**Kick-off: six-axis welding robot arm**

Small fabrication shops want to move repeat MIG, TIG and laser welding off their benches, but can't pay for a car-plant robot. We will build them a floor-mounted arm with six rotary axes. Plan on 400 a year. It is a middle-priced product: cost counts in every choice, but the arm must last.

**Work**
- Payload 10 kg; reach 1.5 m from the base axis to the wrist centre.
- An emergency stop at 3 g puts 300 N on the tool flange.
- At least 150°/s on the three main axes and 220°/s on the three wrist axes.
- At least 300° of swing about the base. The torch must go once round a pipe without unwinding.

**Fits**
- Tool flange to ISO 9409-1-50-4-M6.
- Our existing cabinet: 220 V, six servo stages, 24 V brake outputs. One cable, ending in a size 24B heavy-duty connector.
- The wire feeder rides on the arm, on four M6 at 40 by 50 mm.
- Foot within 450 mm square; arm no heavier than 180 kg, and liftable by a workshop crane.

**Safety and service**
- No axis may drop when power fails, and the arm must still know its position when power returns.
- If control is lost at full speed, the base, shoulder and elbow must be stopped mechanically. The repair should be a small part, not a main one.
- Spatter, grinding dust, 0 to 40 °C. Greasing without stripping the arm.

**Making it**
We have our own milling, turning, grinding and assembly. Outside, we can buy forgings, extrusions, sheet work, mouldings, iron and light-alloy castings, gears, heat treatment, coating and the usual drive components.

## Design

**What the load asks of each joint**

The worst case is the arm stretched level with 10 kg at the flange. I start with lengths: the shoulder 180 mm ahead of the base axis, a 650 mm upper arm, and a forearm of 655 mm on a line 170 mm off the elbow axis. That gives 180 + 650 + √(170² + 655²) = 1,507 mm to the wrist centre. The flange is 130 mm further on.

My mass estimates are 22 kg for the upper arm, 15 for the elbow, 11 for the forearm and 3 for the head. At about 0.3, 0.7, 1.1 and 1.39 m from J2, with the payload at 1.46 m, they make about 470 N m. A 1.8 kW motor of 5.7 N m through 121:1 at 80% gives 550 N m, so J2 needs no spring balancer, with its extra pivots and wear. With every mass at 3 g the joint sees about 1,410 N m against a peak of 1,500. J3 needs about 160 N m of its 230, and 480 of its 610 in the stop.

The ratios come from speed. These motors give their rated power near 3,000 rpm. At 150°/s, 121:1 asks for 3,025 rpm. J1's gears and reducer make 115:1 and ask for less. At 220°/s the wrist motors turn at 2,930 to 3,060 rpm.

**Folding the forearm past the shoulder**

The elbow offset costs bulk, so I want it small, but the forearm must fold back for work close to the base. At J3's folded stop the J4 line passes 170 + 650 sin 3.5° = 210 mm from the J2 axis. The shoulder drum takes up to 107 mm of that, and the fork with its covers sweeps about 101 mm as J4 turns. About 2 mm is left. An offset of 150 mm would overlap by 18 mm, so 170 it is.

**Main joints**

J1 to J3 use cycloidal reducers whose own bearings carry the next link. They take shock better than strain-wave units, and I need no separate main bearings. At J1 the wiring must rise through the middle. The motor therefore stands 100 mm behind the axis, and a 22-tooth pinion drives the 78-tooth hollow centre gear. A coaxial motor would be simpler, but would send the whole harness round the outside of the base. J2 and J3 have coaxial motors in their drums; the rear of J2's stands out under a cover.

The upper arm hangs on one side of both drums. A fork round each drum would be stiffer, but needs a second bearing in line. With one side only, both joint faces lie in one plane and are milled in one set-up.

**Wrist**

Here weight matters more than shock, so all three axes have strain-wave units: size 25 at 50:1 for J4, size 17 at 80:1 for J5 and J6. J4's unit is hollow, and a belt from 24 to 40 teeth keeps its motor off the axis so that the wrist wires pass through. The payload alone tilts that unit with 300 N × 0.73 m = 219 N m in a stop. The forearm and head add about (11 × 0.39 + 3 × 0.68) × 29.4 = 186 N m. I therefore add a ball bearing in the neck's mouth, 64 mm ahead of the unit's own. I expect it to take more than half of the sum, which is still to be tested.

A J6 motor in the head would be direct, but its power and encoder cables would flex through J5's 230° of travel, right beside the arc. I keep both motors in the forearm. One belt drives J5 in the left cheek. The other drives a cross shaft through the right-hand trunnion, then a pair of mitre gears to J6. The price is that tilting J5 also turns J6's input, which the controller must correct. The wrist is solid, so the torch cable runs outside.

**A crash should cost a block**

The stretched arm has about 50 kg m² about J2. At 173°/s (3.02 rad/s) that is ½ × 50 × 3.02² ≈ 230 J. J1 has ½ × 70 × 3.32² ≈ 385 J; what the rotors and a motor still driving add must be worked out. A plain steel stop would pass the blow into a cast lug. I put a polyurethane buffer first, which I expect to be crushed by about 80 J, and behind it a 10 by 15 mm steel tongue that bends. The block stands 7 mm deep in a close slot, so the slot walls take the force and not the two screws. J3 has the same blocks. At J1 a rib on the turret meets a buffered steel post, whose shank bends and which slides out backward for replacement. All stops lie 1.5° beyond the controller's range. The wrist axes have controller limits only.

**Materials and processes at 400 a year**

The base is grey iron and the turret ductile iron: the base stands still, the turret only turns about its own axis, and weight low down does no harm. The upper arm, elbow, forearm, head and shaped covers are A356. All are sand-cast, the main parts with cores, since dies for hollow parts this size wouldn't pay at this volume. Casting asks for draft, walls of about 6 to 9 mm in the main parts and 3 mm of stock on machined faces. Aluminium creeps under tight screw heads, so laser-cut S355 rings lie under the output screws of J2, J3 and J5.

Shafts, tool flange and J4 ring are turned C45, with bearing seats ground where they are pressed. The J1 pinion is hobbed and case-hardened. Pulleys are turned aluminium. Plates and brackets are laser-cut steel, and motor plates have slots to tension the belts. Only the six small buffers per arm are moulded.

Motors, reducers, bearings, belts, mitre gears, seals, the connector and conduit fittings are bought. Each motor has a 24 V brake and an absolute encoder.

**Wires that twist and wires that bend**

Along J1 the harness is clamped on the axis at points 416 mm apart, so 165° of turn is 397° a metre. Along J4, 180° over 453 mm is the same. Acetal tubes and bushes keep the wires from chafing. At J2 and J3 the harness crosses in outside conduit loops, gripped at both ends. Two lithium cells on a hatch at the back feed the encoders, and one can be changed while the other holds the counts.

**Building and greasing it**

The cable tube and J1 post go on the base. The turret, with its reducer, is lowered over the tube and bolted from inside the base. The J1 and J2 drives follow, then the upper arm, bolted on through its outer port, the complete elbow, and the forearm with its head. The J5 and J6 motors and belts go in through the open cheeks. The harness is pulled before the covers close. Grease ports at each cycloidal reducer open outside. Belts and wrist plugs are reached by taking off covers.

**Check against the brief**

- Payload and reach: reach is met, 1,507 mm. J2 is the tightest joint, at 470 of 550 N m, or 498 with a 4 kg feeder; on estimated masses that isn't shown until the links are weighed.
- 300 N stop: J3 to J5 hold by calculation with the load at the flange face; J2, at 1,410 of 1,500 N m or 1,495 with the feeder, needs weighed masses to confirm it, or a larger reducer; the J4 bearings' share is to be tested. J1's peak of 1,225 N m on about 70 kg m² brakes the stretched arm at 17.5 rad/s², or 2.9 g at the flange, so a sideways stop just misses 3 g. Reaching it takes 70 × 29.4 / 1.64 ≈ 1,255 N m, and a 4 kg feeder about 0.9 m out adds 4 × 0.9² × 29.4 / 1.64 ≈ 58. The reducer's maker must confirm the sum, about 1,315 N m, for emergency stops before release; failing that, J1 needs a larger reducer, at more weight and cost. J5 sees about 45 of its 56 N m. That leaves only some 35 mm for the tool's centre of mass ahead of the flange at full payload; longer torches must be lighter or stopped more softly.
- Speeds: at 3,000 rpm J2 and J3 reach 149°/s and J4 216°/s, just short, so their motors must be confirmed for 3,060 rpm; the others meet theirs. I aim for 173°/s or more on the main axes and 250°/s or more at the wrist, which needs up to 4,500 rpm and is to be tested.
- Swing: met, 330°. Torch rotation: J6 makes two full turns; whether the outside torch cable can follow is to be tested.
- Tool flange, connector and feeder seat: met, with M6 on 50 mm, size 24B, and M6 at 40 by 50 mm. The flange's own screw heads cut into the wall of its centring recess, so six lands centre the tool. A feeder above about 4 kg uses up J2's margin in a 3 g stop, so tool mass or stopping rate must then come down.
- Cabinet: 220 V and 24 V suit; its stages must be checked for 9 A, three times that for seconds, and these encoders.
- Foot: met, 384 mm square; 428 mm deep over the connector's latch.
- Mass: 150 kg is the design figure. My sum by links is nearer 163 kg. Both are under 180, but the first arm must be weighed.
- Lifting: threads for three M12 eye bolts in the turret, 240 kg each at 45°; the pose that balances the arm must be worked out.
- Holding without power: to be tested. J2's brake must hold 470 / 121 = 3.9 N m at the motor, 4.1 with the feeder, which its order must state. Position memory: met, as 4.8 Ah at under 1 mA lasts 200 days.
- Mechanical stops: fitted on all three axes; the bending parts are to be tested. With only 2 mm at J3's folded stop, a full-speed crash there can bring the fork onto the drum while the buffer compresses, so at that end the goal of a small repair is missed. Before release, J3's folded stop and controller limit must come earlier by the angle through which buffer and tongue give way in the bending test, plus 1° (650 × sin 1° ≈ 11 mm) for the spread between blocks and castings, which costs some room to work close to the base. The model doesn't have this change yet: its folded stop still leaves only the 2 mm.
- Dust, spatter and temperature: joints are sealed or gasketed; to be tested. The two outside loops flex tighter than their conduit would like, so they are wearing parts to be replaced on schedule. That stays open: they need wider loops or a conduit rated for the bend.
- Greasing: met from outside at J1 to J3; the grease life of the sealed J4 to J6 units must be confirmed.
- Life: not shown; reducers, bearings and belts must be worked out for a welding cycle.
- Cost: not costed; quotes are needed.

design.py (build123d, millimetres) builds the pieces and their assembly, and ends with product, the parts list, where each made piece names the folder of its shop programs. Its other words: bodies: what moves as one, the first standing still; joins: how the copies of a body hold; joints: a tree, each at 0 in the pose drawn; couples: gears, screws, belts and cables; order: each copy with the way it comes from, and how far; show: about six seconds of the product at work; stands: false if it is held, hung or bolted down; mounted: what a wall, door or bench holds; yearly: how many are made in a year; spec: the ratings, loads, sizes and flows of such a product; drives: what moves each axis; tools: tool points with their payload; unit: two parts of one bought reducer or screw; harnesses: wires and cables with their ends, holds and runs, cut to length. Part 1 of 4:

FILE: design.py
"""Six-axis welding arm: 1.5 m to the wrist centre, 10 kg. It faces -y; J2, J3 and J5 lie along x."""

import math
from collections import namedtuple
from functools import cache

from build123d import *


# ---------------------------------------------------------------- axes
SHOULDER_Z, SHOULDER_Y = 485, -180
UPPER_ARM, FOREARM, WRIST = 650, 655, 130
ELBOW_OFFSET = 170  # J3 to the J4 line: folded to its stop, the fork clears the shoulder however J4 is turned
POSE = {"J1": 0, "J2": 11, "J3": 67, "J4": 0, "J5": 50, "J6": 0}
RANGE = {"J1": (-165, 165), "J2": (-95, 70), "J3": (-85, 75), "J4": (-180, 180), "J5": (-115, 115), "J6": (-360, 360)}
OVERRUN = 1.5  # degrees from the end of a range to its stop
PAYLOAD = 10

# ---------------------------------------------------------------- shop practice
STOCK = 3  # on cast faces that are machined
PAST = 36  # a hollow runs this far out of its opening
DRAFT = math.tan(math.radians(1.1))
LEAD_IN, BLEND = 0.6, 10
TIGHT = 0.02  # interference of a pressed bearing ring; a small or fast one has half
FLOAT = 0.4  # end play of a bearing ring that slides in its seat
PITCH = {3: 0.5, 4: 0.7, 5: 0.8, 6: 1, 8: 1.25, 10: 1.5, 12: 1.75, 25: 1.5, 32: 1.5}
CLEAR = {3: 3.4, 4: 4.5, 5: 5.5, 6: 6.6, 8: 9, 10: 11}
CAP_HEAD = {3: (5.5, 2.5), 4: (7, 3), 5: (8.5, 4), 6: (10, 5), 8: (13, 6), 10: (16, 8), 12: (18, 10)}  # ISO 4762: head, key
BUTTON_HEAD = {3: (5.7, 2), 4: (7.6, 2.5), 5: (9.5, 3), 8: (14, 5)}  # ISO 7380
KEYS = {8: (3, 1.4), 10: (3, 1.4), 14: (5, 2.3), 19: (6, 2.8), 22: (6, 2.8)}  # DIN 6885 by shaft: width, depth in the hub
WASHERS = {4: (9, 4.3, 0.8), 5: (10, 5.3, 1)}  # ISO 7089: outside, bore, thickness
EARTH_WASHER, EARTH_RING = (8, 4.3, 0.5), 1  # DIN 6798 A, drawn flat over a ring terminal
CORD, GROOVE_DEPTH, GROOVE_WIDTH = 2, 1.6, 2.7  # O-rings on faces, squeezed 20%
CASE_CORD, GLAND_DEPTH, GLAND_WIDTH = 1.5, 1.2, 2.2  # O-rings round the reducers' pilots, squeezed 20%

# ---------------------------------------------------------------- bought drives, in the usual sizes of their frames
Motor = namedtuple("Motor", "square length flange pilot pilot_h circle screw shaft shaft_l shoulder end_screw")
MOTORS = {
    "J1": Motor(130, 190, 12, 110, 5, 145, 8, 22, 55, 8, 6),
    "J3": Motor(80, 135, 8, 70, 3, 90, 5, 19, 35, 4, 6),
    "J4": Motor(60, 120, 7, 50, 3, 70, 5, 14, 30, 4, 4),
    "J5": Motor(60, 94, 7, 50, 3, 70, 5, 14, 30, 4, 4),
    "J6": Motor(40, 94, 5, 30, 2.5, 46, 3, 8, 25, 4, 3),
}
Socket = namedtuple("Socket", "plug at out row")  # power and brake first, then the encoder
SOCKETS = {
    "J1": [Socket("M23 6", (18, -26, -204.5), (0, 1, 0), (1, 0, 0)), Socket("M12 8", (-16, -14, -199), (0, 1, 0), (1, 0, 0))],
    "J3": [Socket("Mini-Fit 2x3", (-46, 0, -48), (0, -1, 0), (0, 0, 1)), Socket("Micro-Fit 2x4", (-45, 0, -68), (0, -1, 0), (0, 0, 1))],
    "J4": [Socket("Mini-Fit 2x3", (36, 12, -72), (0, -1, 0), (0, 0, 1)), Socket("Micro-Fit 2x4", (35, 12, -94), (0, -1, 0), (0, 0, 1))],
    "J5": [Socket("Mini-Fit 2x3", (6, -36, -58), (-1, 0, 0), (0, 0, 1)), Socket("Micro-Fit 2x4", (6, -35, -80), (-1, 0, 0), (0, 0, 1))],
    "J6": [Socket("Mini-Fit 2x3", (10, 0, -98), (0, 0, -1), (0, 1, 0)), Socket("Micro-Fit 2x4", (-12, 0, -98), (0, 0, -1), (0, 1, 0))],
}
MOTORS["J2"], SOCKETS["J2"] = MOTORS["J1"], SOCKETS["J1"]
SOCKET_BODY = {"M23 6": (30, 30, 28), "M12 8": (20, 20, 22), "Mini-Fit 2x3": (18, 14, 13), "Micro-Fit 2x4": (17, 12, 12)}
Reducer = namedtuple("Reducer", "od flange circle count screw pilot pilot_l out_d out_z out_circle out_count out_screw bore")
RV1 = Reducer(222, 24, 204, 8, 8, 182, 9, 176, 42, 140, 9, 10, 60)
RV2 = Reducer(183, 20, 168, 12, 8, 152, 23, 140, 42, 110, 9, 10, 36)
RV3 = Reducer(133, 14, 123, 12, 5, 113, 20, 100, 32, 76, 8, 8, 32)
WAVE25 = Reducer(107, 16, 96, 10, 5, 67, 4, 74, 35, 54, 8, 6, 29)
WAVE17 = Reducer(79, 12, 71, 8, 4, 48, 3, 48, 37, 27, 6, 5, 0)
OUTPUT_RING = {RV1: 118, RV2: 80, RV3: 54}  # O-ring bores, between the grease and the output screws
CRANKS = {RV1: (96, 14), RV2: (58, 14), RV3: (42, 8)}  # three crank bores lead the grease through each carrier: circle, diameter; their cranks aren't drawn
# Each cycloidal reducer lies between its two grease ports. On the output side a gallery inside the O-ring opens into a well, and a drilling leads from there to a plug outside.
GALLERY, GALLERY_LAND, WELL, OUTPUT_PORT = 2, 2, 8, {RV1: (140, 10), RV2: (280, 8), RV3: (22.5, 8)}  # the port's angle, between two screws, and its depth under the carrier
LOAD_RING = {RV2: (131, 89, 5), RV3: (93, 58, 4), WAVE17: (37, 17, 2)}  # steel under the output screws' heads, on aluminium: outside, bore, thickness
SPIGOT = {WAVE25: (86, 30), WAVE17: (63, 34)}  # the crossed-roller housing: diameter, end
RACE_SCREWS = (59, 10)  # small heads round the size 17 housing's end: circle, count
CARRIER_BACK = 20  # a cycloidal reducer's carrier ends this far behind the seating face
INPUT_GEAR = 25  # J2 and J3 input gears stand this far beyond the motor shaft
J1_MODULE, J1_PINION, J1_WHEEL, J1_FACE, J1_BACKLASH = 2, 22, 78, 20, 0.1
J1_MOTOR_Y = J1_MODULE * (J1_PINION + J1_WHEEL) / 2
RATIO = {"J1": 32.54, "J2": 121, "J3": 121, "J4": 50, "J5": 80, "J6": 80}
MITRE_MODULE, MITRE_TEETH, MITRE_BACK, MITRE_BORE, MITRE_SCREW = 1.5, 20, 28, 8, 23
BEARINGS = {"6816": (80, 100, 10), "6812": (60, 78, 10), "6711": (55, 68, 7), "6900": (10, 22, 6), "6300": (10, 35, 11)}
BELT_PITCH, BELT_WIDTH, BELT_BACK, BELT_LINE = 5, 9, 1.7, 0.57  # HTD 5M
SMALL_TEETH, LARGE_TEETH, TOOTH_WIDTH, TOOTH_DEPTH, PULLEY_FACE, PULLEY_RIM = 24, 40, 3.3, 2.2, 11, 1.5
TOOTH_TIP = 0.5  # HTD 5M: the pulleys' tips are rounded to clear the root of the belt's teeth
PULLEY_END = 31  # a motor's face to the end of its pulley
PLATE = 5  # motor plates

# ---------------------------------------------------------------- base
FOOT, FOOT_CORNER, FOOT_PAD, FOOT_WAIST, FOOT_T, FOOT_RELIEF = 192, 150, 108, 175, 20, 3
ANCHOR, FOOT_PIN = (168, 126), 146
BASE_TOP, BASE_R, BASE_KNEE, BASE_FLARE, BASE_WALL = 205, 140, 145, 163, 9
DECK_Z, TUBE_SEAT, TUBE_CIRCLE, TUBE_RING = 180, 187, 62, 70
# The rib on the turret's skirt meets the buffered head of a post on the connector box. The post's shank stands outside the rib's path, so that in a crash it is free to bend.
# With J1 turned a quarter or more, its two screws are open from above, and it slides out backward however it is bent.
J1_STOP, J1_STOP_FOOT, J1_STOP_SCREWS = (0, 166, 195), (90, 40, 10), [(-32, 7), (32, 7)]
J1_STOP_PAD, J1_STOP_BOSS_Z, J1_POST_Y, J1_BUFFER_R, J1_BUFFER_Z = (116, 64), 170, (150, 165), 156, 238
J1_SHANK, J1_THROAT = (13, 182), (30, 25, 6)  # the width and place of the shank's back; the cut under the head: length, height, radius
J1_STRIKE = 180 - RANGE["J1"][1] - OVERRUN
BOX_HALF, BOX_Y, BOX_TOP = 90, 192, 192  # connector box
WINDOW, PANEL_Z, PANEL_WIDE, PANEL_T, PANEL_EDGE = (144, 138), 107, 172, 5, 7
CONNECTOR_PANEL, BATTERY_PANEL, WEB = (-82, -6.5), (-5.5, 82), (-12, 0)  # lower and upper edge, from the window's middle; the web backs the plates' joint
CONNECTOR_AT, CONNECTOR_CUT, CONNECTOR_SCREWS = (0, -45), (112, 35), (130, 32)  # size 24B bulkhead housing
MODULES = [(-36.5, 2, 2, 7), (-22, 2, 2, 7), (0, 4, 5, 5.5), (22, 3, 4, 4), (36.5, 4, 9, 3)]  # J1, J2, J3 to J6, brakes, encoders: place, columns, rows, pitch
SCREEN_CLAMP = (15.5, 30, 8)  # on the connector's frame, behind the encoder module: bore, distance, width
BOARD_AT, BOARD, BOARD_SCREWS, BOARD_LIFT = (44, 37), (50, 52), (42, 44), 8
CELL_AT, CELL_D, CELL_L, CLIP_SCREWS, CLIP_WIDTH, CLIP_T = (-44, 37), 14.5, 50, 48, 20, 1
CELL_PAD, CELL_LIFT = 3, 2  # foam under the cells, free and squeezed
BRACKET_LEG, BRACKET_FOOT, BRACKET_WIDE, BRACKET_BAR, BRACKET_T, BRACKET_R = 100, 24, 30, 14, 3, 6
BRACKET_HOLES, TIE_HOLES, TURRET_LEG = [(-9, 18), (9, 18)], (19, 31), 190
CLAMP_BORE, CLAMP_LINING, CLAMP_WIDE, CLAMP_REACH, CLAMP_DROP = 23, 3, 16, 27, 10  # rubber-lined clamps hold the harness on the J1 axis, clear of their brackets
CLIP_SPOTS = [(CELL_AT[0], CELL_AT[1] + side * CLIP_SCREWS / 2) for side in (1, -1)]
BOARD_T, EARTH_AT, INSERT_BACK, FRAME_EARTH = 1.6, (-20, -20), 12, 48
BASE_EARTH, ARM_EARTH = (0, 48), (0, -10)  # under the deck, and behind the shoulder lid
FITTINGS = {32: (41, 35), 25: (35, 28.5)}  # conduit fittings by thread: body, conduit
FITTING_THREAD, FITTING_HEX, FITTING_WALL, FITTING_R, FITTING_BEND, FITTING_L, EXTENSION = 12, 7, 2.5, 34, 45, 20, 21
GRIP_BORE, GRIP_Z, GRIP_TAPER = 16.6, (-10, 6), 2.5  # the swivel's nut drives a rubber cone shut on the wires
J1_TUBE_D, J1_TUBE_BORE, J1_TUBE_TOP, J1_TUBE_FLANGE = 46, 40, 330, 78
LINER_BORE, LINER_RIM, LINER_PROUD = 35, 50, 4  # two acetal bushes line that tube and stand out of its ends
LINER_PLAY = 0.25  # the lower bush's rim is captive in a step of the deck, under the tube's flange

# ---------------------------------------------------------------- turret
SKIRT_R, SKIRT_WALL, SKIRT_Z, COLLAR_R, COLLAR_Z = 147, 7, 207, 161, (251, 265)
J1_SEAT, GEAR_ROOF, J1_MOTOR_Z, SEAL_D, SEAL_Z, SEAL_T = 242, 293, 326, 62, 306, 8
CENTRE_RELIEF = 73  # the shoulders at the centre gear's bearings end here, clear of the inner rings
HOOD_Z, HOOD_H = 425, 148
# rows of a loft: height, half width, front, back, fullness (2 is an ellipse)
NOSE_ROWS = [(258, 104, -160, 40, 2.3), (330, 102, -160, 40, 2.4), (400, 100, -160, 20, 2.5)]
HOUSE_ROWS = [(255, 142, -92, 192, 2), (300, 142, -92, 192, 2), (345, 141, -90, 192, 2), (388, 122, -70, 192, 2.4), (HOOD_Z + STOCK, 104, -50, 192, 2.8)]
RIB_ROWS, RIB_Y = [(258, 116), (330, 113), (372, 94)], (-72, -10)  # beside the nose: height, half width; front, back
HOOD_ROWS = [(-STOCK, 104, -50, 192, 2.8), (HOOD_H - 18, 101, -47, 189, 2.8), (HOOD_H, 86, -32, 174, 2.8)]
HOOD_SCREWS = [(96, 50), (-96, 50), (0, 185), (0, -43)]
DRUM_R, DRUM_END, TURRET_WALL = 105, 108, 8
LOBE, LOBE_R = (74, -103), 48  # the cable way under the shoulder cover, from the J2 axis
J2_SEAT, J2_FLOOR, J2_MOTOR_X = -78, -50, -29
J2_STOPS, J2_STOP_R, J2_STOP_X = (211, 54), 112, -94  # degrees from the back over the top
STOP, STOP_HOLES = (56, 22, 15), [(-4, 0), (16, 0)]
STOP_FOOT, STOP_NOSE, STOP_PLAY = 7, 16, 0.04  # behind its nose a block stands this deep in a close slot, whose walls take the blow
STOP_ROOT = 3  # radius where a tongue or the J1 post bends
BUFFER, BUFFER_T, BUFFER_EDGE, BUFFER_STEM, BUFFER_CORE = 15, 12, 2, (5, 7), (3, 9)  # 60 Shore D; its stem is pressed into the tongue
GREASE_Z, GREASE_SINK, MARK_WIDE, MARK_SLOT, J1_MARK_R = 258, 1.5, 32, 8, 151
ZERO_PIN, J2_ZERO, J3_ZERO, MARK_LINE = 6, (114, 300), (91, 78), 2.5  # at zero a pin passes the stop lugs of J2 and J3 (radius, angle), and lines meet at J5 and J6
EYE, EYE_X, EYE_Y, EYE_Z = 12, 122, -8, 405  # threads for DIN 580 eye bolts: one each side, one in the drum
TURRET_GLAND = (-141, 45, 322)
DRAINS = [(78, 100), (-78, 100)]
COVER_DEEP, COVER_BEVEL, COVER_WALL, COVER_SEAT = 89, 30, 4, 8
COVER_SCREWS = [(-98, 3), (52, 83), (96, -137), (35, -115)]

# ---------------------------------------------------------------- upper arm: z runs from J2 to J3
ARM_FACE, ARM_WALL, ARM_EDGE, ARM_LID_T = -110, 7, (12, 18), 3
ARM_CROWNS = [(-110, 7), (0, 0), (110, 7)]  # y, and how far the faces fall away there
ARM_OUTER = [(-115, -186), (-75, -225), (-20, -245), (40, -253), (200, -257), (353, -253), (514, -238), (597, -227), (659, -218), (705, -207), (745, -184)]  # z, x
ARM_INNER = [(-115, -76), (-20, -76), (25, -80), (55, -100), (85, -122), (120, -129), (176, -135), (256, -141), (337, -144), (400, -142), (461, -136), (524, -127), (581, -113), (620, -93), (660, -83), (745, -80)]
ARM_HOLLOW = [(-115, -139), (0, -139), (110, -139), (176, -147), (256, -153), (337, -156), (400, -154), (461, -148), (524, -140), (590, -137), (660, -137), (745, -137)]
ARM_WAIST = [(130, 79), (300, 71), (480, 72)]  # z, half depth
ARM_PANEL_Z, ARM_PANEL_R, ARM_PANEL_DEEP = (112, 556), 40, 5
ARM_DIMPLES = [(-163, 82, 651, 3), (-163, 81, 637, 7), (-163, 80, 623, 3), (-157, 92, 63, 5)]  # small blind holes in the front: x, how far forward, z, diameter
Port = namedtuple("Port", "z d lid seat tilt floor")
PORTS = [Port(0, 136, 160, -230, 11, -136), Port(UPPER_ARM, 98, 120, -208, -9, -134)]  # reach the joint screws
ARM_GLANDS = [(-197, 84, 135), (-184, 78, 550)]
ARM_HORN = (-138, 26, 88)  # a cast horn for the earth wire's tie
TOP_LUG, TOP_LUG_Y = (20, 36, 108), 14
J3_STOP_R, J3_STOP_X = 86, -123
J3_STOP_DROP = (9, 22)  # below the J3 axis, at the front and the back
J2_LUG = [(J2_STOPS[0] + RANGE["J2"][1] + OVERRUN, STOP[1] / 2), (J2_STOPS[1] + RANGE["J2"][0] - OVERRUN, -STOP[1] / 2)]
J3_LUG = [(RANGE["J3"][1] + OVERRUN - 90, STOP[1] / 2 - J3_STOP_DROP[1]), (RANGE["J3"][0] - OVERRUN + 90, J3_STOP_DROP[0] - STOP[1] / 2)]

# ---------------------------------------------------------------- elbow: origin on J3, z along the forearm
ELBOW_R, ELBOW_WALL, CAP_X, CAP_SLANT, CAP_H, CAP_R, CAP_CIRCLE = 82, 7, 95, 12, 34, 59, 148
J3_SEAT, J3_FLOOR, J3_MOTOR_X = -86, -62, -42
NECK_R, NECK_TOP = 60, 128
HOUSING_HALF = [(0, 20), (42, 42), (74, 88), (97, 150), (85, 215), (48, 252), (0, 262)]  # section of the J4 housing
HOUSING_END, HOUSING_ROWS = -175, [(30, 1), (48, 0.99), (64, 0.96), (84, 0.86), (99, 0.7), (107, 0.36)]  # z, scale about the dome's top
HOUSING_ROOF = (94, 0.74)  # inside
DOME_Y, FRONT_PAD, FRONT_PAD_Z = 195, (40, 14), -95
FEEDER_AT, FEEDER_PAD, FEEDER_SCREWS = (268, 0, -10), (60, 70), (40, 50)  # y, x, z of the seat for a wire feeder, four M6
LID_AT, LID_SLANT, LID_T, LID_H = (0, 141, -115), 18, 5, 24
LID_SCREWS = [(40, 96), (-40, 96), (88.5, 0), (-88.5, 0), (48, -108.5), (-48, -108.5)]
# The J4 unit goes in from behind. A ball bearing in the neck's mouth, 64 mm ahead of the unit's own, takes most of the forearm's tilting moment.
J4_SEAT, NECK_BEARING_Z, J4_MOTOR_Z, J4_CENTRES, J4_SHAFT, J4_SHAFT_END, J4_SHAFT_CIRCLE = 32, 116, -10, 71.4, 40, 12, 34.5
J4_SHELF = J4_SEAT + WAVE25.flange
J4_PLATE_SCREWS = [(x, y) for x in (-42, 42) for y in (-18, 5)]  # from the motor's axis
J4_BRACKET_Y, J4_TUBE_D, J4_TUBE_BORE, J4_TUBE_END = 55, 27, 23, -2
HUB_BORE, HUB_FLOOR, J4_MARK = 66, 12, (56, 60)  # the ring's cup; the key slots' radius and angle
ELBOW_GLAND = (-100, 152, -38)
LEAD_CLIP_AT, LEAD_CLIP = (55, -33), (9, 1.3, 10, 12)  # a P-clip holds the J3 motor's leads before their plugs: its screw; bore, band, width, reach

# ---------------------------------------------------------------- forearm: z from the J3 level along J4
RING_Z, ROOT_Z, ROOT_TOP, ROOT_R, ROOT_CIRCLE, ROOT_PILOT = 129, 145, 156, 58, 102, 74
ROOT_LEAN, ROOT_POCKET, ROOT_WASHER = 10, (19, 24), (12, 5.3, 3)  # the root screws lean out, so that a straight driver passes the fork; hard washers keep the seats under 140 MPa
DOWEL, DOWEL_AT = (5, 12), (ROOT_CIRCLE / 2, 0)  # the forearm fits its ring one way only
FORK_HALF, FORK_R, FORK_START, GAP_HALF, GAP_FLOOR, GAP_LIP = 75, 60, 468, 43, 593, 561
NECK_ROWS = [  # root, waist and flare: z, half width, half depth, fullness
    [(154, 57, 57, 2), (169, 50, 50, 2), (187, 45.5, 45.5, 2.1), (223, 42.9, 42.6, 2.3), (263, 42.5, 42, 2.5)],
    [(263, 42.5, 42, 2.5), (323, 42.6, 42.4, 2.5)],
    [(323, 42.6, 42.4, 2.5), (341, 43.6, 44, 2.5), (359, 46.5, 46.2, 2.5), (376, 52.5, 49, 2.6), (408, 75, 55, 2.8), (438, 98, 60.6, 3.2), (478, 116, 68, 3.6)],
]
NECK_HOLLOW = [(163, 34, 34, 2), (208, 36, 36, 2.2), (253, 36, 36, 2.4), (298, 36, 36, 2.5), (343, 38, 38, 2.5), (388, 42, 44, 3), (433, 42, 49, 3.5)]
BAY_R, BAY_FLOOR, BODY_HALF = 51, 52, 44  # belt bays
J5_MOTOR_Z, J6_MOTOR_Z = 527.5, 455
HATCH, FORE_EARTH = (76, 60), (-44.5, FORK_START)  # in the left bay's floor: the way to the J6 motor's plugs, and the earth stud
J5_PLATE_SCREWS = [(x, y) for x in (-41, 41) for y in (-36, 20)]
J6_PLATE_SCREWS = [(x, y) for x in (-32, 32) for y in (-8, 30)]
BRIDGE_X, BRIDGE_Z, BRIDGE_T, HORN = 12, 385, 10, 24  # cast across the neck, with a horn for the cable tie
GASKET, FORK_COVER_H, FORK_COVER_SEAT, FORK_SCREW_R = 1, 16, 4, 55.5
FORK_BOSS = 15  # cast inside the covers, round each screw's seat
COVER_RELIEF = (8, 13.5)  # milled inside over the pulleys' screws: radius, height over the joint
GASKET_FREE, LIMITERS = 1.5, {3: (6, 3, GASKET), 4: (8, 4, GASKET)}  # steel rings in the foam take the screws' load and set its squeeze
FORK_MIDDLE, FORK_SPAN = (FORK_START + FOREARM) / 2, FOREARM - FORK_START
RETAINER_CIRCLE, RETAINER_T = 78, 3  # the J5 unit locates the head, so the cheek bearing floats

# ---------------------------------------------------------------- head: origin on J5, z along J6
HEAD_HALF, HEAD_R, HEAD_SMALL_R, HEAD_TOP = 41, 54, 33, 73
HEAD_BORE, HEAD_WALL, TRUNNION_CIRCLE, TRUNNION_START, TRUNNION_END = 38, 5, 46, 34, 67
MITRE_BEARING_Z = MITRE_BACK + 1  # a ball bearing right behind the driven mitre gear takes the mesh's side load; its outer ring floats
HEAD_BOSS = (31, 221)  # x, angle
SHIM = (13, 10, 1)  # between the outer shaft bearing's inner ring and the pulley
PULLEY_START = TRUNNION_END + SHIM[2]
J5_OUTPUT_X = WAVE17.out_z - WAVE17.flange - BAY_FLOOR
MOTOR_PULLEY, J6_MOTOR_PULLEY = ((MOTORS[axis].shaft, hub, PULLEY_END - MOTORS[axis].shoulder) for axis, hub in (("J5", 26), ("J6", 20)))  # bore, hub, length
WRIST_PULLEY = (BEARINGS["6900"][0], 20, BAY_FLOOR + PULLEY_END - PULLEY_START)
FLANGE_D, FLANGE_CIRCLE, FLANGE_RECESS, FLANGE_DEEP, FLANGE_SINK = 63, 50, 31.5, 6.5, 12  # ISO 9409-1-50-4-M6


# ================================================================ places
def up(z, x=0, y=0):
    return Plane((x, y, z), (1, 0, 0), (0, 0, 1))


def down(z, x=0, y=0):
    return Plane((x, y, z), (1, 0, 0), (0, 0, -1))


def right(x, y=0, z=0):
    return Plane((x, y, z), (0, 1, 0), (1, 0, 0))


def left(x, y=0, z=0):
    return Plane((x, y, z), (0, -1, 0), (-1, 0, 0))


def front(y, x=0, z=0):
    return Plane((x, y, z), (1, 0, 0), (0, -1, 0))


def back(y, x=0, z=0):
    return Plane((x, y, z), (-1, 0, 0), (0, 1, 0))


def polar(r, angle):
    return r * math.cos(math.radians(angle)), r * math.sin(math.radians(angle))


def radial(x, y, z, r, angle, way=1):
    """A face on a drum about x, at an angle from the back over the top."""
    return Plane(Vector(x, y, z) + Vector(0, *polar(r, angle)), (way, 0, 0), (0, *polar(1, angle)))


def circle(d, count, start=None):
    """Points of a bolt circle; without a start they straddle the x axis."""
    return [polar(d / 2, (180 / count if start is None else start) + 360 * k / count) for k in range(count)]


def corners(size, at=(0, 0)):
    return [(at[0] + i * size[0] / 2, at[1] + j * size[1] / 2) for i, j in ((1, 1), (-1, 1), (-1, -1), (1, -1))]


def seen(side, plane, spots):
    """Points of one plane in the coordinates of a parallel one."""
    return [tuple(side.to_local_coords(plane.from_local_coords((x, y, 0))))[:2] for x, y in spots]


ARM = Pos(0, SHOULDER_Y, SHOULDER_Z) * Rot(-POSE["J2"], 0, 0)
ELBOW = ARM * Pos(0, 0, UPPER_ARM) * Rot(90 - POSE["J3"], 0, 0)
FORE = ELBOW * Pos(0, ELBOW_OFFSET, 0)
HEAD = FORE * Pos(0, 0, FOREARM) * Rot(POSE["J5"], 0, 0)

MOTOR_FACE = {  # each in its link's coordinates, z along the shaft
    "J1": down(J1_MOTOR_Z, 0, J1_MOTOR_Y),
    "J2": Plane((J2_MOTOR_X, SHOULDER_Y, SHOULDER_Z), (0, -LOBE[1], LOBE[0]), (-1, 0, 0)),
    "J3": left(J3_MOTOR_X),
    "J4": Plane((0, ELBOW_OFFSET - J4_CENTRES, J4_MOTOR_Z), (-1, 0, 0), (0, 0, 1)),
    "J5": left(-BAY_FLOOR, 0, J5_MOTOR_Z),
    "J6": right(BAY_FLOOR, 0, J6_MOTOR_Z),
}
J2_PADS = [radial(J2_STOP_X, SHOULDER_Y, SHOULDER_Z, J2_STOP_R, a) for a in J2_STOPS]
J3_PADS = [radial(J3_STOP_X, 0, UPPER_ARM - drop, J3_STOP_R, a, -1) for drop, a in zip(J3_STOP_DROP, (180, 0))]
PORT_SEATS = [Plane(Pos(p.seat, 0, p.z) * Rot(0, -p.tilt, 0) * left(0).location) for p in PORTS]
CAP_SEAT = Plane(Pos(CAP_X, 0, 0) * Rot(0, 0, -CAP_SLANT) * right(0).location)
LID_SEAT = Plane(Pos(LID_AT) * Rot(LID_SLANT, 0, 0) * down(0).location)
J4_SHELF_FACE = down(J4_SHELF, 0, ELBOW_OFFSET)
J4_POSTS = down(J4_MOTOR_Z + PLATE, 0, ELBOW_OFFSET - J4_CENTRES)
LEAD_CLIP_SEAT = right(J3_MOTOR_X + STOCK, *LEAD_CLIP_AT)
FEEDER_SEAT = back(*FEEDER_AT)
BOX_FACE = back(BOX_Y, 0, PANEL_Z)
PANEL_FACE = BOX_FACE.offset(GASKET)
PANEL_INSIDE = front(BOX_Y + GASKET, 0, PANEL_Z)
CONTACT_SPOTS = [(x + (i - (columns - 1) / 2) * pitch, (j - (rows - 1) / 2) * pitch) for x, columns, rows, pitch in MODULES for i in range(columns) for j in range(rows)]
BASE_BRACKET = down(DECK_Z, 0, -CLAMP_REACH)
TURRET_BRACKET = Plane((CLAMP_REACH, 0, J1_MOTOR_Z), (0, -1, 0), (0, 0, 1))
ELBOW_BRACKET = down(J4_MOTOR_Z, 0, ELBOW_OFFSET - J4_CENTRES + J4_BRACKET_Y)
J1_GREASE = front(GREASE_SINK - COLLAR_R, 0, GREASE_Z)
J1_VENT = back(HOUSE_ROWS[1][3] + 1, 0, GEAR_ROOF + 12)  # J1's upper port, over the gears
J1_DRAIN = Plane(Rot(0, 0, OUTPUT_PORT[RV1][0]) * right(BASE_R, 0, J1_SEAT - RV1.out_z - OUTPUT_PORT[RV1][1]).location)
J2_GREASE = radial(J2_FLOOR - 4, SHOULDER_Y, SHOULDER_Z, DRUM_R + 1, 35)
J3_GREASE = radial(J3_FLOOR - 4, 0, 0, ELBOW_R + 1, -85)
ARM_GREASE = [radial(seat - unit.out_z - OUTPUT_PORT[unit][1], 0, z, r, OUTPUT_PORT[unit][0]) for unit, seat, z, r in ((RV2, J2_SEAT, 0, DRUM_R), (RV3, J3_SEAT, UPPER_ARM, ELBOW_R))]
HEAD_GREASE = radial(14, 0, 0, HEAD_SMALL_R, 190)
J1_BUFFERS = [Plane(Pos(J1_STOP).inverse() * Rot(0, 0, -side * J1_STRIKE) * face(-side * (MARK_WIDE / 2 + BUFFER_T), J1_BUFFER_R, J1_BUFFER_Z).location) for side, face in ((1, right), (-1, left))]
ROOT_SEATS = [Plane(Rot(0, 0, angle) * Pos(0, ROOT_CIRCLE / 2, ROOT_TOP) * Rot(-ROOT_LEAN, 0, 0)) for angle in range(0, 360, 60)]


# ================================================================ outlines and bodies
def turned(profile, plane=Plane.XY):
    """A solid of revolution about the plane's normal, from (radius, height) points."""
    with BuildPart() as body:
        with BuildSketch(Plane.XZ):
            Polygon(*profile, align=None)
        revolve(axis=Axis.Z)
    return plane.location * body.part


def rod(d, start, end, plane=Plane.XY, at=(0, 0)):
    return plane.location * Solid.make_cylinder(d / 2, end - start, Plane((*at, start)))


def cone(d0, d1, start, end, plane=Plane.XY, at=(0, 0)):
    return plane.location * Solid.make_cone(d0 / 2, d1 / 2, end - start, Plane((*at, start)))


def prism(outline, start, end, plane=Plane.XY):
    return plane.location * Solid.extrude(Pos(0, 0, start) * outline, (0, 0, end - start))


def lofted(sections, plane=Plane.XY, ruled=False):
    """A solid through (height, outline) sections."""
    return plane.location * Solid.make_loft([Pos(0, 0, z) * outline.outer_wire() for z, outline in sections], ruled)


def blended(a, b, r, chosen=lambda edge: True):
    """Two bodies with a fillet where they meet."""
    both = (a + b).solid()
    return both.fillet(r, [edge for edge in both.edges() if chosen(edge) and all(body.shell().distance_to(edge @ 0.5) < 0.001 for body in (a, b))])


def oblong(w, h, r, at=(0, 0)):
    with BuildSketch() as outline:
        with Locations(at):
            RectangleRounded(w, h, r)
    return outline.face()


def stadium(r, span, at=(0, 0)):
    with BuildSketch() as outline:
        with Locations(at):
            SlotCenterToCenter(span, 2 * r, rotation=90)
    return outline.face()


def rounded(points, r):
    with BuildSketch() as outline:
        Polygon(*points, align=None)
        fillet(outline.vertices(), r)
    return outline.face()


def both_sides(half):
    return [*half, *((-x, y) for x, y in reversed(half) if x)]


def smooth(points, inset=0):
    """A closed curve through the points, or one that runs a distance inside it."""
    curve = Edge.make_spline([Vector(p) for p in points], periodic=True, parameters=list(range(len(points) + 1)))
    if inset:
        return smooth([curve.position_at(k / 24) + curve.tangent_at(k / 24).rotate(Axis.Z, 90) * inset for k in range(24)])
    return Face(Wire([curve]))


def oval(half, y0, y1, n, inset=0):
    """A superellipse: n = 2 is an ellipse, 4 nearly square."""
    rays = [polar(1, 90 + 15 * k) for k in range(24)]
    rays = [(c / (r := (abs(c) ** n + abs(s) ** n) ** (1 / n)), s / r) for c, s in rays]
    return smooth([((half - inset) * c, (y0 + y1) / 2 + ((y1 - y0) / 2 - inset) * s) for c, s in rays])


def pad(w, h, deep, plane, at=(0, 0), slope=0.4):
    """A raised cast pad whose top lies on the plane."""
    grown = deep * slope
    return lofted([(-deep, oblong(w + 2 * grown, h + 2 * grown, 3 + grown, at)), (0, oblong(w, h, 3, at))], plane, True)


def lug(r0, r1, flanks):
    """The outline of a stop lug on a drum. Each flank runs beside a radius (angle, distance), so that it meets its stop flat."""
    first, second = ([tuple(Vector(r, aside).rotate(Axis.Z, angle))[:2] for r in (r0, r1)] for angle, aside in flanks)
    return rounded([*first, *second[::-1]], 2)


def horn(plane):
    """A cast peg for a cable tie, with a head that keeps it on."""
    return turned([(0, 0), (6, 0), (4.5, 8), (4.5, HORN + 2), (6, HORN + 4), (6, HORN + 7), (0, HORN + 7)], plane)


def stop_pads(planes, slope):
    """The metal round a pair of stop slots, thicker on the side that takes the blow."""
    return [pad(44, STOP[1] + 14, 15, plane.offset(1), (9, 3 * way), slope) for plane, way in zip(planes, (1, -1))]


# ================================================================ machined features
# A piece lists them by the side from which they are cut; floor and top are heights over that side's plane.
# rim: only a band so wide holds metal. cored: the hollow is cast, with stock on its wall and floor. fit: a seat with a lead-in.
Bore = namedtuple("Bore", "d floor top rim cored fit at", defaults=(0, None, False, False, (0, 0)))
Chamfer = namedtuple("Chamfer", "d top at", defaults=(0, (0, 0)))  # on a bore that is cut from the other side
Groove = namedtuple("Groove", "d top at")  # for an O-ring of that bore
Pocket = namedtuple("Pocket", "outline floor top rim cored", defaults=(0, None, False))
Drilled = namedtuple("Drilled", "d depth spots top kind", defaults=(0, "drill"))  # kind: drill, flat, ream, or blind (in a jig, with a 118 degree point)
Tapped = namedtuple("Tapped", "d depth spots top", defaults=(0,))
SKIM = STOCK + 4  # a faced side is cleared to this height


def drill_profile(d, depth, flat=False, point=140):
    return [(d / 2, -depth), (0, -depth - (0 if flat else d / 2 / math.tan(math.radians(point / 2))))]


def ring_groove(bore, z):
    return turned([(bore / 2, z - GROOVE_DEPTH), (bore / 2 + GROOVE_WIDTH, z - GROOVE_DEPTH), (bore / 2 + GROOVE_WIDTH, z), (bore / 2, z)])


def cutters(feature):
    """The metal that a feature takes away."""
    match feature:
        case Bore(d, floor, top, _, _, fit, at):
            mouth = [(d / 2, top - LEAD_IN), (d / 2 + LEAD_IN, top)] if fit else [(d / 2, top)]
            return [Pos(*at) * turned([(0, floor), (d / 2, floor), *mouth, (0, top)])]
        case Chamfer(d, top, at):
            return [cone(d - 2, d + 2 * LEAD_IN, top - LEAD_IN - 1, top, at=at)]
        case Groove(d, top, at):
            return [Pos(*at) * ring_groove(d, top)]
        case Pocket(outline, floor, top):
            return [prism(outline, floor, top)]
        case Drilled(d, depth, spots, top, kind):
            hole = turned([(0, 1), (d / 2, 1), *drill_profile(d, depth, kind == "flat", 118 if kind == "blind" else 140)])
        case Tapped(d, depth, spots, top):
            core = d - PITCH[d]
            hole = turned([(0, 1), (d / 2, 1), (d / 2, -depth), (core / 2, -depth), *drill_profile(core, depth + 2 * PITCH[d], d > 20)])
    return [Pos(x, y, top) * hole for x, y in spots]


def machine(sides):
    """Cuts the features into the part that is being built."""
    for _, plane, features in sides:
        add([plane.location * cutter for feature in features for cutter in cutters(feature)], mode=Mode.SUBTRACT, clean=False)


def grease_way(plane, depth, d=8, kind="drill"):
    return "grease way", plane, [Drilled(d - PITCH[d], depth, [(0, 0)], 0, kind), Tapped(d, 1.5 * d, [(0, 0)])]


def gallery(unit, seat, at=(0, 0)):
    """The room for the grease under a reducer's carrier, and the well that its port runs into."""
    (angle, depth), (circle_d, _) = OUTPUT_PORT[unit], CRANKS[unit]
    x, y = polar(circle_d / 2 - 0.5, angle)
    return [Bore(OUTPUT_RING[unit] - 2 * GALLERY_LAND, seat - GALLERY, seat, at=at), Groove(OUTPUT_RING[unit], seat, at), Drilled(WELL, depth - GALLERY + 1, [(at[0] + x, at[1] + y)], seat - GALLERY)]


def zero_mark(r, angle, depth, wide=MARK_SLOT):
    """The slot for the mastering key, or a narrow line; its floor lies at r."""
    return Pocket(Rot(0, 0, angle) * oblong(14, wide, min(2.5, 0.4 * wide), (r + 7, 0)), -depth)


def stop_seats(pads, tapped):
    return [("stop seat", plane, [Pocket(oblong(STOP[0], STOP[1], 5, (4, 0)), -STOP_FOOT, STOCK), Tapped(8, tapped, STOP_HOLES, -STOP_FOOT)]) for plane in pads]


# ================================================================ base
@cache
def base_casting():
    """The outside and the hollow, as cast."""
    with BuildPart() as outside:
        with BuildSketch(up(-STOCK)) as foot:
            Rectangle(2 * FOOT, 2 * FOOT)
            chamfer(foot.vertices(), FOOT - FOOT_CORNER)
            sag = FOOT - FOOT_WAIST
            sweep_r = (FOOT_PAD**2 + sag**2) / (2 * sag)
            with PolarLocations(FOOT_WAIST + sweep_r, 4):
                Circle(sweep_r, mode=Mode.SUBTRACT)
            fillet(foot.vertices(), 14)
        extrude(amount=FOOT_T + STOCK, taper=2)
        fillet(outside.edges().group_by(Axis.Z)[-1], 2.5)
        with BuildSketch(Plane.XZ):
            with BuildLine():
                blend = ThreePointArc((BASE_FLARE + 7, FOOT_T - 0.5), (BASE_FLARE + 2, FOOT_T + 2.5), (BASE_FLARE - 0.5, FOOT_T + 8))
                Polyline(blend @ 1, (BASE_R + 0.7, BASE_KNEE), (BASE_R - 0.6, BASE_TOP + STOCK), (0, BASE_TOP + STOCK), (0, FOOT_T - 0.5), blend @ 0)
            make_face()
        revolve(axis=Axis.Z)
        add(lofted([(-STOCK, oblong(2 * BOX_HALF + 4, 111, 8, (0, BOX_Y - 50))), (BOX_TOP, oblong(2 * BOX_HALF - 3, 105, 6, (0, BOX_Y - 50)))], ruled=True))
        add(pad(MARK_WIDE - 4, 15, 20, front(-J1_MARK_R - 5, 0, BASE_TOP - 7), slope=0.1))
        add(pad(*J1_STOP_PAD, 18, up(BASE_TOP + STOCK, 0, BOX_Y - 2 - J1_STOP_PAD[1] / 2), slope=0.06))
    with BuildPart() as hollow:
        mouth = BASE_FLARE - BASE_WALL
        with BuildSketch(Plane.XZ) as section:
            Polygon((0, -PAST), (mouth - 3, -PAST), (mouth, -STOCK), (mouth, FOOT_T + 4), (BASE_R - BASE_WALL, BASE_KNEE), (BASE_R - BASE_WALL, DECK_Z + 12),
                    (104, DECK_Z + 12), (86, DECK_Z - STOCK), (0, DECK_Z - STOCK), align=None)
            fillet([v for v in section.vertices() if v.X > 1 and v.Y > BASE_KNEE + 1], 8)
        revolve(axis=Axis.Z)
        add(prism(oblong(WINDOW[0] + 12, WINDOW[1] + 12, 10), -100, -12, BOX_FACE))
        add([cone(22, 26, J1_STOP_BOSS_Z, BOX_TOP, at=(x, y + J1_STOP[1])) for x, y in J1_STOP_SCREWS], mode=Mode.SUBTRACT)
        add(prism(oblong(22, 24, 6), -64, 0, J1_DRAIN), mode=Mode.SUBTRACT)
    return outside.part, hollow.part


def panel_screws(edges):
    return corners((PANEL_WIDE - 2 * PANEL_EDGE, edges[1] - edges[0] - 2 * PANEL_EDGE), (0, sum(edges) / 2))


def windows():
    return [oblong(WINDOW[0], high - low, 5, (0, (low + high) / 2)) for low, high in ((-WINDOW[1] / 2, WEB[0]), (WEB[1], WINDOW[1] / 2))]


def base_sides():
    anchors = corners((2 * ANCHOR[0], 2 * ANCHOR[1])) + corners((2 * ANCHOR[1], 2 * ANCHOR[0]))
    seat, tube = J1_SEAT - RV1.out_z - BASE_TOP, TUBE_SEAT - BASE_TOP
    step = tube - LINER_PROUD - LINER_PLAY
    reliefs = [Pocket(Rot(0, 0, angle) * oblong(2 * FOOT_PAD + 10, 44, 11, (0, BASE_FLARE + 24)), -FOOT_RELIEF) for angle in (-90, 0, 90)]
    stop_slot = oblong(J1_STOP_FOOT[0] + 0.2, J1_STOP_FOOT[1] + 14, 5, (0, J1_STOP[1] + 6.8))
    return [
        ("underside", down(0), [Pocket(oblong(2 * FOOT + 20, 2 * FOOT + 20, 45), 0, SKIM, 100), Bore(180, -DECK_Z, -DECK_Z + STOCK + 1),
                                Tapped(4, 9, seen(down(0), up(0), [BASE_EARTH]) + seen(down(0), BASE_BRACKET, BRACKET_HOLES), -DECK_Z),
                                *reliefs, Drilled(17.5, FOOT_T + 2, anchors), Drilled(8, FOOT_T + 3, corners((2 * FOOT_PIN, 2 * FOOT_PIN)), 0, "ream")]),  # M16 anchors
        ("deck", up(BASE_TOP), [Bore(2 * BASE_R + 40, 0, SKIM), Pocket(oblong(J1_STOP_PAD[0] + 14, J1_STOP_PAD[1], 11, J1_STOP[:2]), 0, SKIM),
                                Bore(RV1.out_d, seat, fit=True), *gallery(RV1, seat), Bore(J1_TUBE_FLANGE, tube, seat - GALLERY, fit=True), Groove(TUBE_RING, tube, (0, 0)),
                                Bore(LINER_RIM + 2 * LINER_PLAY, step, tube), Bore(J1_TUBE_D, DECK_Z - BASE_TOP - 1, step), Drilled(CLEAR[10], 22, circle(RV1.out_circle, RV1.out_count, 0), seat),
                                Drilled(CLEAR[4], TUBE_SEAT - DECK_Z + 1, circle(TUBE_CIRCLE, 4), tube), zero_mark(J1_MARK_R, -90, 18),
                                Pocket(stop_slot, J1_STOP[2] - BASE_TOP), Tapped(10, 17, [(x, y + J1_STOP[1]) for x, y in J1_STOP_SCREWS], J1_STOP[2] - BASE_TOP)]),
        ("connector box", BOX_FACE, [Pocket(oblong(2 * BOX_HALF + 16, BOX_TOP + 24, 11, (0, BOX_TOP / 2 - PANEL_Z)), 0, SKIM), *[Pocket(window, -13) for window in windows()],
                                     Tapped(4, 9, panel_screws(CONNECTOR_PANEL) + panel_screws(BATTERY_PANEL))]),
    ]


def base_holes():
    return [grease_way(J1_DRAIN, BASE_R - CRANKS[RV1][0] / 2 + 2, 10, "blind")]


def make_base():
    outside, hollow = base_casting()
    with BuildPart() as base:
        add(outside)
        add(hollow, mode=Mode.SUBTRACT)
        machine(base_sides() + base_holes())
    return base.part


# ================================================================ turret
def shoulder_outline(inset=0):
    """The drum with its lobe, about the J2 axis."""
    lobe, span = Vector(LOBE), Vector(LOBE).length
    along = lobe.normalized()
    blends = []
    for way, r in ((-1, 12), (1, 160)):
        a, b = DRUM_R + r, LOBE_R + r
        centre = along.rotate(Axis.Z, way * math.degrees(math.acos((a * a + span * span - b * b) / (2 * a * span)))) * a
        to_drum, to_lobe = -centre.normalized(), (lobe - centre).normalized()
        blends.append([centre + v * (r + inset) for v in (to_drum, (to_drum + to_lobe).normalized(), to_lobe)])
    arcs = [blends[0], (blends[0][2], lobe + along * (LOBE_R - inset), blends[1][2]), blends[1][::-1], (blends[1][0], -along * (DRUM_R - inset), blends[0][0])]
    return Face(Wire([Edge.make_three_point_arc(*arc) for arc in arcs]))

@cache
def turret_casting():
    drum, end = right(0, SHOULDER_Y, SHOULDER_Z), DRUM_END + STOCK
    motor, floor = MOTORS["J1"], COLLAR_Z[1] + 3
    low, high = COLLAR_Z
    with BuildPart() as foot:  # the collar runs on round the motor house, with draft on its underside
        add(prism(oval(*HOUSE_ROWS[0][1:], -9), low, SHOULDER_Z))
        add(prism(Face(Wire.make_polygon(both_sides([(0, low + 1), (200, low + 1 + 200 * DRAFT), (200, SHOULDER_Z)]))), -250, 250, front(0)), mode=Mode.INTERSECT)
        add(turned([(0, SKIRT_Z - STOCK), (SKIRT_R, SKIRT_Z - STOCK), (SKIRT_R, low - 2), (COLLAR_R - 2, low), (COLLAR_R, low + 2), (COLLAR_R, SHOULDER_Z), (0, SHOULDER_Z)]).rotate(Axis.Z, 90))
        mark = rounded(both_sides([(0, SKIRT_Z - 2), (MARK_WIDE / 2, SKIRT_Z - 1), (MARK_WIDE / 2, low + 6)]), 2)  # J1's stop rib and zero mark, flush with the collar
        add(prism(mark, SKIRT_R - 5, COLLAR_R + 5, front(0)) & rod(2 * COLLAR_R, 0, high).rotate(Axis.Z, 90))
    with BuildPart() as outside:
        add(blended(*(lofted([(z, oval(*row)) for z, *row in rows]) for rows in (NOSE_ROWS, HOUSE_ROWS)), 2 * BLEND, lambda edge: edge.bounding_box().size.Z > 20))
        add(blended(outside.part, turned([(0, 0), (240, 0), (240, high - 5), (0, high + 9)]).rotate(Axis.Z, 90), 0.8 * BLEND), mode=Mode.REPLACE)
        add(foot.part, mode=Mode.INTERSECT)
        shoulder = lofted([(-end, shoulder_outline()), (0, shoulder_outline(-end * DRAFT)), (end, shoulder_outline())], drum, True)
        add(blended(outside.part.solid(), shoulder, 0.8 * BLEND, lambda edge: (edge @ 0.5).Y < RIB_Y[0] - BLEND), mode=Mode.REPLACE)
        add(lofted([(z, rounded(both_sides([(0, RIB_Y[0] - 6), (half, RIB_Y[0]), (half, RIB_Y[1])]), 5)) for z, half in RIB_ROWS], ruled=True))
        add(stop_pads(J2_PADS, 0.2))
        add([lofted([(way * 76, oblong(48, 80, 6, (EYE_Y, EYE_Z - 35))), (way * (EYE_X + 18), oblong(40, 36, 4, (EYE_Y, EYE_Z + STOCK - 18)))], right(0), True) for way in (1, -1)])
        add(cone(60, 52, -12, STOCK, left(*TURRET_GLAND)))
    with BuildPart() as hollow:
        add(lofted([(z - TURRET_WALL * (z > 350), oval(*row, TURRET_WALL)) for z, *row in NOSE_ROWS]))
        add(lofted([(z, oval(*row, TURRET_WALL)) for z, *row in HOUSE_ROWS]))
        split(bisect_by=up(floor))
        split(bisect_by=down(HOOD_Z - 16))
        add(prism(oval(*HOUSE_ROWS[-1][1:], 14), HOOD_Z - 20, HOOD_Z + PAST))
        add(prism(shoulder_outline(TURRET_WALL), TURRET_WALL - DRUM_END + 12, end, drum))
        add([rod(2 * DRUM_R + 2, -end, J2_MOTOR_X + STOCK, drum), *[rod(17, DRUM_END - 22, end + 1, drum, at) for at in COVER_SCREWS]], mode=Mode.SUBTRACT)
        add([rod(RV1.pilot + 12, 0, GEAR_ROOF + 9), rod(104, 0, J1_MOTOR_Z + STOCK), rod(motor.pilot + 14, 0, J1_MOTOR_Z + STOCK, at=(0, J1_MOTOR_Y)),
             *[rod(22, 0, J1_MOTOR_Z + STOCK, at=(x, y + J1_MOTOR_Y)) for x, y in circle(motor.circle, 4)], prism(oblong(18, 60, 6, (0, -20)), -36, 0, J1_VENT)], mode=Mode.SUBTRACT)
        add(turned([(0, SKIRT_Z - PAST), (SKIRT_R - SKIRT_WALL, SKIRT_Z - PAST), (SKIRT_R - SKIRT_WALL, J1_SEAT + 3), (SKIRT_R - 14, J1_SEAT + 8), (121, J1_SEAT + 8), (113, J1_SEAT - STOCK),
                    (RV1.pilot / 2 - STOCK, J1_SEAT - STOCK), (RV1.pilot / 2 - STOCK, GEAR_ROOF), (22, GEAR_ROOF), (22, J1_MOTOR_Z + 8), (0, J1_MOTOR_Z + 8)]))
        add(turned([(0, 257), (26, 257), (48, 280), (48, J1_MOTOR_Z + 8), (0, J1_MOTOR_Z + 8)], up(0, 0, J1_MOTOR_Y)))
        add(turned([(0, -end), (RV2.od / 2 - 1.5, -end), (RV2.od / 2 - 1.5, J2_SEAT - STOCK), (RV2.pilot / 2 - STOCK, J2_SEAT - STOCK), (RV2.pilot / 2 - STOCK, J2_FLOOR - STOCK),
                    (motor.pilot / 2 - STOCK, J2_FLOOR - STOCK), (motor.pilot / 2 - STOCK, 0), (0, 0)], drum))
    return outside.part, hollow.part


def case_gland(unit, seat):
    """The step for the O-ring round a reducer's pilot."""
    return Bore(unit.pilot + 2 * GLAND_DEPTH, seat - GLAND_WIDTH, seat, 7, fit=True)


def reducer_seat(unit, motor, *steps):
    """The stepped bore for a cycloidal reducer and its motor, from the left end of a drum."""
    seat, floor, motor_face = (-DRUM_END - x for x in steps)
    return [Bore(unit.od + 3, seat, 0, 22, True), case_gland(unit, seat), Bore(unit.pilot, floor, seat - GLAND_WIDTH, (unit.pilot - motor.pilot) / 2 + 4, True, True),
            Bore(motor.pilot, motor_face - STOCK - 1, floor, 5, True, True), Tapped(unit.screw, 2 * unit.screw + 2.5, circle(unit.circle, unit.count), seat)]


def turret_sides():
    motor, top, cover = MOTORS["J1"], up(HOOD_Z), right(DRUM_END, SHOULDER_Y, SHOULDER_Z)
    seat, stand, wall = SKIRT_Z - J1_SEAT, J1_MOTOR_Z - HOOD_Z, J2_MOTOR_X - DRUM_END
    bearing = SKIRT_Z - GEAR_ROOF - 1 - BEARINGS["6812"][2] - FLOAT
    eyes = [(EYE_Z - HOOD_Z, [(EYE_X, EYE_Y), (-EYE_X, EYE_Y)]), (SHOULDER_Z + DRUM_R - 1 - HOOD_Z, [((J2_FLOOR + J2_MOTOR_X) / 2, SHOULDER_Y)])]
    motor_seat = rounded(both_sides([(30, -30), (56, -17), (66, 34), (66, 154), (54, 166)]), 12)
    return [
        ("J1 seat", down(SKIRT_Z), [Bore(2 * SKIRT_R + 30, 0, SKIM, 42), Bore(234, seat, seat + STOCK + 1, 31),
                                    case_gland(RV1, seat), Bore(RV1.pilot, seat - 22, seat - GLAND_WIDTH, 5, True, True),
                                    Bore(BEARINGS["6812"][1], bearing, SKIRT_Z - GEAR_ROOF, 19, fit=True), Bore(CENTRE_RELIEF, bearing - 1, bearing, 17),
                                    Bore(SEAL_D, SKIRT_Z - SEAL_Z - SEAL_T, bearing - 1, 11, fit=True), Tapped(8, 18, circle(RV1.circle, RV1.count), seat), zero_mark(J1_MARK_R, 90, 9)]),
        ("J1 motor seat", top, [Pocket(oval(*HOUSE_ROWS[-1][1:], -4), 0, SKIM, 20), Pocket(motor_seat, stand, stand + STOCK + 1),
                                Bore(motor.pilot, stand - 6, stand, 9, fit=True, at=(0, J1_MOTOR_Y)), Bore(J1_TUBE_D + 4, stand - 13, stand, 5),
                                Tapped(8, 16, seen(top, MOTOR_FACE["J1"], circle(motor.circle, 4)), stand), Tapped(4, 8, seen(top, TURRET_BRACKET, BRACKET_HOLES), stand),
                                Tapped(5, 10, HOOD_SCREWS), *[Bore(32, z, z + SKIM, at=at) for z, spots in eyes for at in spots], *[Tapped(EYE, 22, spots, z) for z, spots in eyes]]),
        ("J2 seat", left(-DRUM_END, SHOULDER_Y, SHOULDER_Z), [Pocket(shoulder_outline(-11).mirror(Plane.YZ), 0, SKIM), Drilled(ZERO_PIN, 10, seen(left(0), right(0), [polar(*J2_ZERO)]), 0, "ream"),
                                                              *reducer_seat(RV2, motor, J2_SEAT, J2_FLOOR, J2_MOTOR_X)]),
        ("J2 motor seat", cover, [Pocket(shoulder_outline(-2), 0, SKIM, 20), Bore(172, wall, wall + STOCK + 1, 36), Chamfer(motor.pilot, wall),
                                  Tapped(8, 16, seen(cover, MOTOR_FACE["J2"], circle(motor.circle, 4)), wall), Tapped(5, 11, COVER_SCREWS)]),
        ("conduit boss", left(*TURRET_GLAND), [Bore(58, 0, SKIM), Tapped(32, 14, [(0, 0)])]),
        ("plug seat", J1_GREASE, [Bore(16, 0, GREASE_SINK + 1)]),
        *stop_seats(J2_PADS, 16),
    ]


def turret_holes():
    return [("drains", up(COLLAR_Z[1] + 3), [Drilled(CLEAR[6], 22, DRAINS)]), grease_way(J1_GREASE, COLLAR_R - RV1.pilot / 2), grease_way(J2_GREASE, 32), grease_way(J1_VENT, 47)]


def make_turret():
    outside, hollow = turret_casting()
    with BuildPart() as turret:
        add(outside)
        add(hollow, mode=Mode.SUBTRACT)
        machine(turret_sides() + turret_holes())
    return turret.part


def flutes(spots, centre, seat, top, wall=0):
    """Grooves down the side of a cover to its screws, or the metal round them."""
    grooves = []
    for (x, y), (cx, cy) in zip(spots, centre):
        plane = Plane((x, y, 0), (y - cy, cx - x, 0))
        grooves.append(lofted([(seat, stadium(6 + wall, 20, (0, 10))), (top, stadium(6 + wall + (top - seat) * DRAFT, 20, (0, 10)))], plane, True))
    return grooves


def cover_sides(outline, rim, screw, seat, spots):
    return [("joint face", down(0), [Pocket(outline.mirror(Plane.XZ), 0, SKIM, rim), Drilled(CLEAR[screw], seat + 1, [(x, -y) for x, y in spots])])]


@cache
def shoulder_cover_casting():
    knee, hubs = COVER_DEEP - COVER_BEVEL, [(0, 0), (0, 0), LOBE, LOBE]
    with BuildPart() as outside:
        add(lofted([(-STOCK, shoulder_outline()), (knee, shoulder_outline(1.3)), (COVER_DEEP, shoulder_outline(COVER_BEVEL))], ruled=True))
        fillet([edge for edge in outside.edges() if edge.bounding_box().min.Z > knee - 1 and edge.bounding_box().size.Z < 1], 5)
        add(flutes(COVER_SCREWS, hubs, COVER_SEAT, COVER_DEEP), mode=Mode.SUBTRACT)
    with BuildPart() as hollow:
        add(lofted([(-STOCK, shoulder_outline(COVER_WALL)), (knee - 2, shoulder_outline(COVER_WALL + 1.3)), (COVER_DEEP - COVER_WALL, shoulder_outline(COVER_BEVEL + 2))], ruled=True))
        add(flutes(COVER_SCREWS, hubs, -STOCK - 1, COVER_DEEP, COVER_WALL), mode=Mode.SUBTRACT)
    return outside.part, hollow.part


def shoulder_cover_sides():
    return cover_sides(shoulder_outline(-6), 28, 5, COVER_SEAT, COVER_SCREWS)


def make_shoulder_cover():
    outside, hollow = shoulder_cover_casting()
    with BuildPart() as cover:
        add(outside)
        add(hollow, mode=Mode.SUBTRACT)
        machine(shoulder_cover_sides())
    return cover.part


@cache
def turret_hood_casting():  # over the J1 motor
    hubs = [(0, HOOD_SCREWS[0][1])] * len(HOOD_SCREWS)
    with BuildPart() as outside:
        add(lofted([(z, oval(*row)) for z, *row in HOOD_ROWS], ruled=True))
        add(flutes(HOOD_SCREWS, hubs, COVER_SEAT, HOOD_H + 1), mode=Mode.SUBTRACT)
    with BuildPart() as hollow:
        add(lofted([(z - drop, oval(*row, COVER_WALL)) for (z, *row), drop in zip(HOOD_ROWS, (0, 2, COVER_WALL))], ruled=True))
        add(flutes(HOOD_SCREWS, hubs, -STOCK - 1, HOOD_H, COVER_WALL), mode=Mode.SUBTRACT)
    return outside.part, hollow.part


def turret_hood_sides():
    return cover_sides(oval(*HOOD_ROWS[0][1:], -6), 28, 5, COVER_SEAT, HOOD_SCREWS)


def make_turret_hood():
    outside, hollow = turret_hood_casting()
    with BuildPart() as hood:
        add(outside)
        add(hollow, mode=Mode.SUBTRACT)
        machine(turret_hood_sides())
    return hood.part


# ================================================================ upper arm
def arm_beam(inner, inset, edges):
    """The bowed beam: its side outline between two crowned faces, with rounded edges."""
    low, high = polar(DRUM_R - inset, 17), polar(ELBOW_R - inset, -6)
    with BuildPart() as beam:
        with BuildSketch(Plane.YZ.offset(-280)):
            with BuildLine():
                for way in (1, -1):
                    Spline([(way * y, z) for y, z in (low, *[(half - inset, z) for z, half in ARM_WAIST], (high[0], UPPER_ARM + high[1]))],
                           tangents=[polar(1, 90 + way * 17), polar(1, 90 - way * 6)])
                ThreePointArc(low, (0, inset - DRUM_R), (-low[0], low[1]))
                ThreePointArc((high[0], UPPER_ARM + high[1]), (0, UPPER_ARM + ELBOW_R - inset), (-high[0], UPPER_ARM + high[1]))
            make_face()
        extrude(amount=230, dir=(1, 0, 0))
        for y, crown in ARM_CROWNS:
            with BuildSketch(front(y)):
                with BuildLine():
                    outer_line = Spline([(x + crown + inset * (1.3 if z < -50 or z > 700 else 1), z) for z, x in ARM_OUTER])
                    inner_line = Spline([(x - crown, z) for z, x in inner])
                    Line(outer_line @ 0, inner_line @ 0)
                    Line(outer_line @ 1, inner_line @ 1)
                make_face()
        loft(mode=Mode.INTERSECT)
        for k, r in zip((0, -1), edges):
            fillet(beam.faces().filter_by(GeomType.BSPLINE).sort_by(SortBy.AREA)[-2:].sort_by(Axis.X)[k].edges(), r)
    return beam.part


@cache
def arm_panel():
    """The long sunk panel in the beam's inner face."""
    low, high = ARM_PANEL_Z
    with BuildPart() as panel:
        for y, crown in ARM_CROWNS:
            with BuildSketch(front(y)):
                with BuildLine():
                    floor = Spline([(x - crown - ARM_PANEL_DEEP, z) for z, x in ARM_INNER])
                    Polyline(floor @ 0, (0, ARM_INNER[0][0]), (0, ARM_INNER[-1][0]), floor @ 1)
                make_face()
        loft()
        add(prism(stadium(ARM_PANEL_R, high - low - 2 * ARM_PANEL_R, (0, (low + high) / 2)), -200, ARM_FACE, right(0)), mode=Mode.INTERSECT)
        fillet(panel.faces().filter_by(GeomType.BSPLINE).sort_by(SortBy.AREA)[-1].edges(), ARM_PANEL_DEEP + 3)
    return panel.part
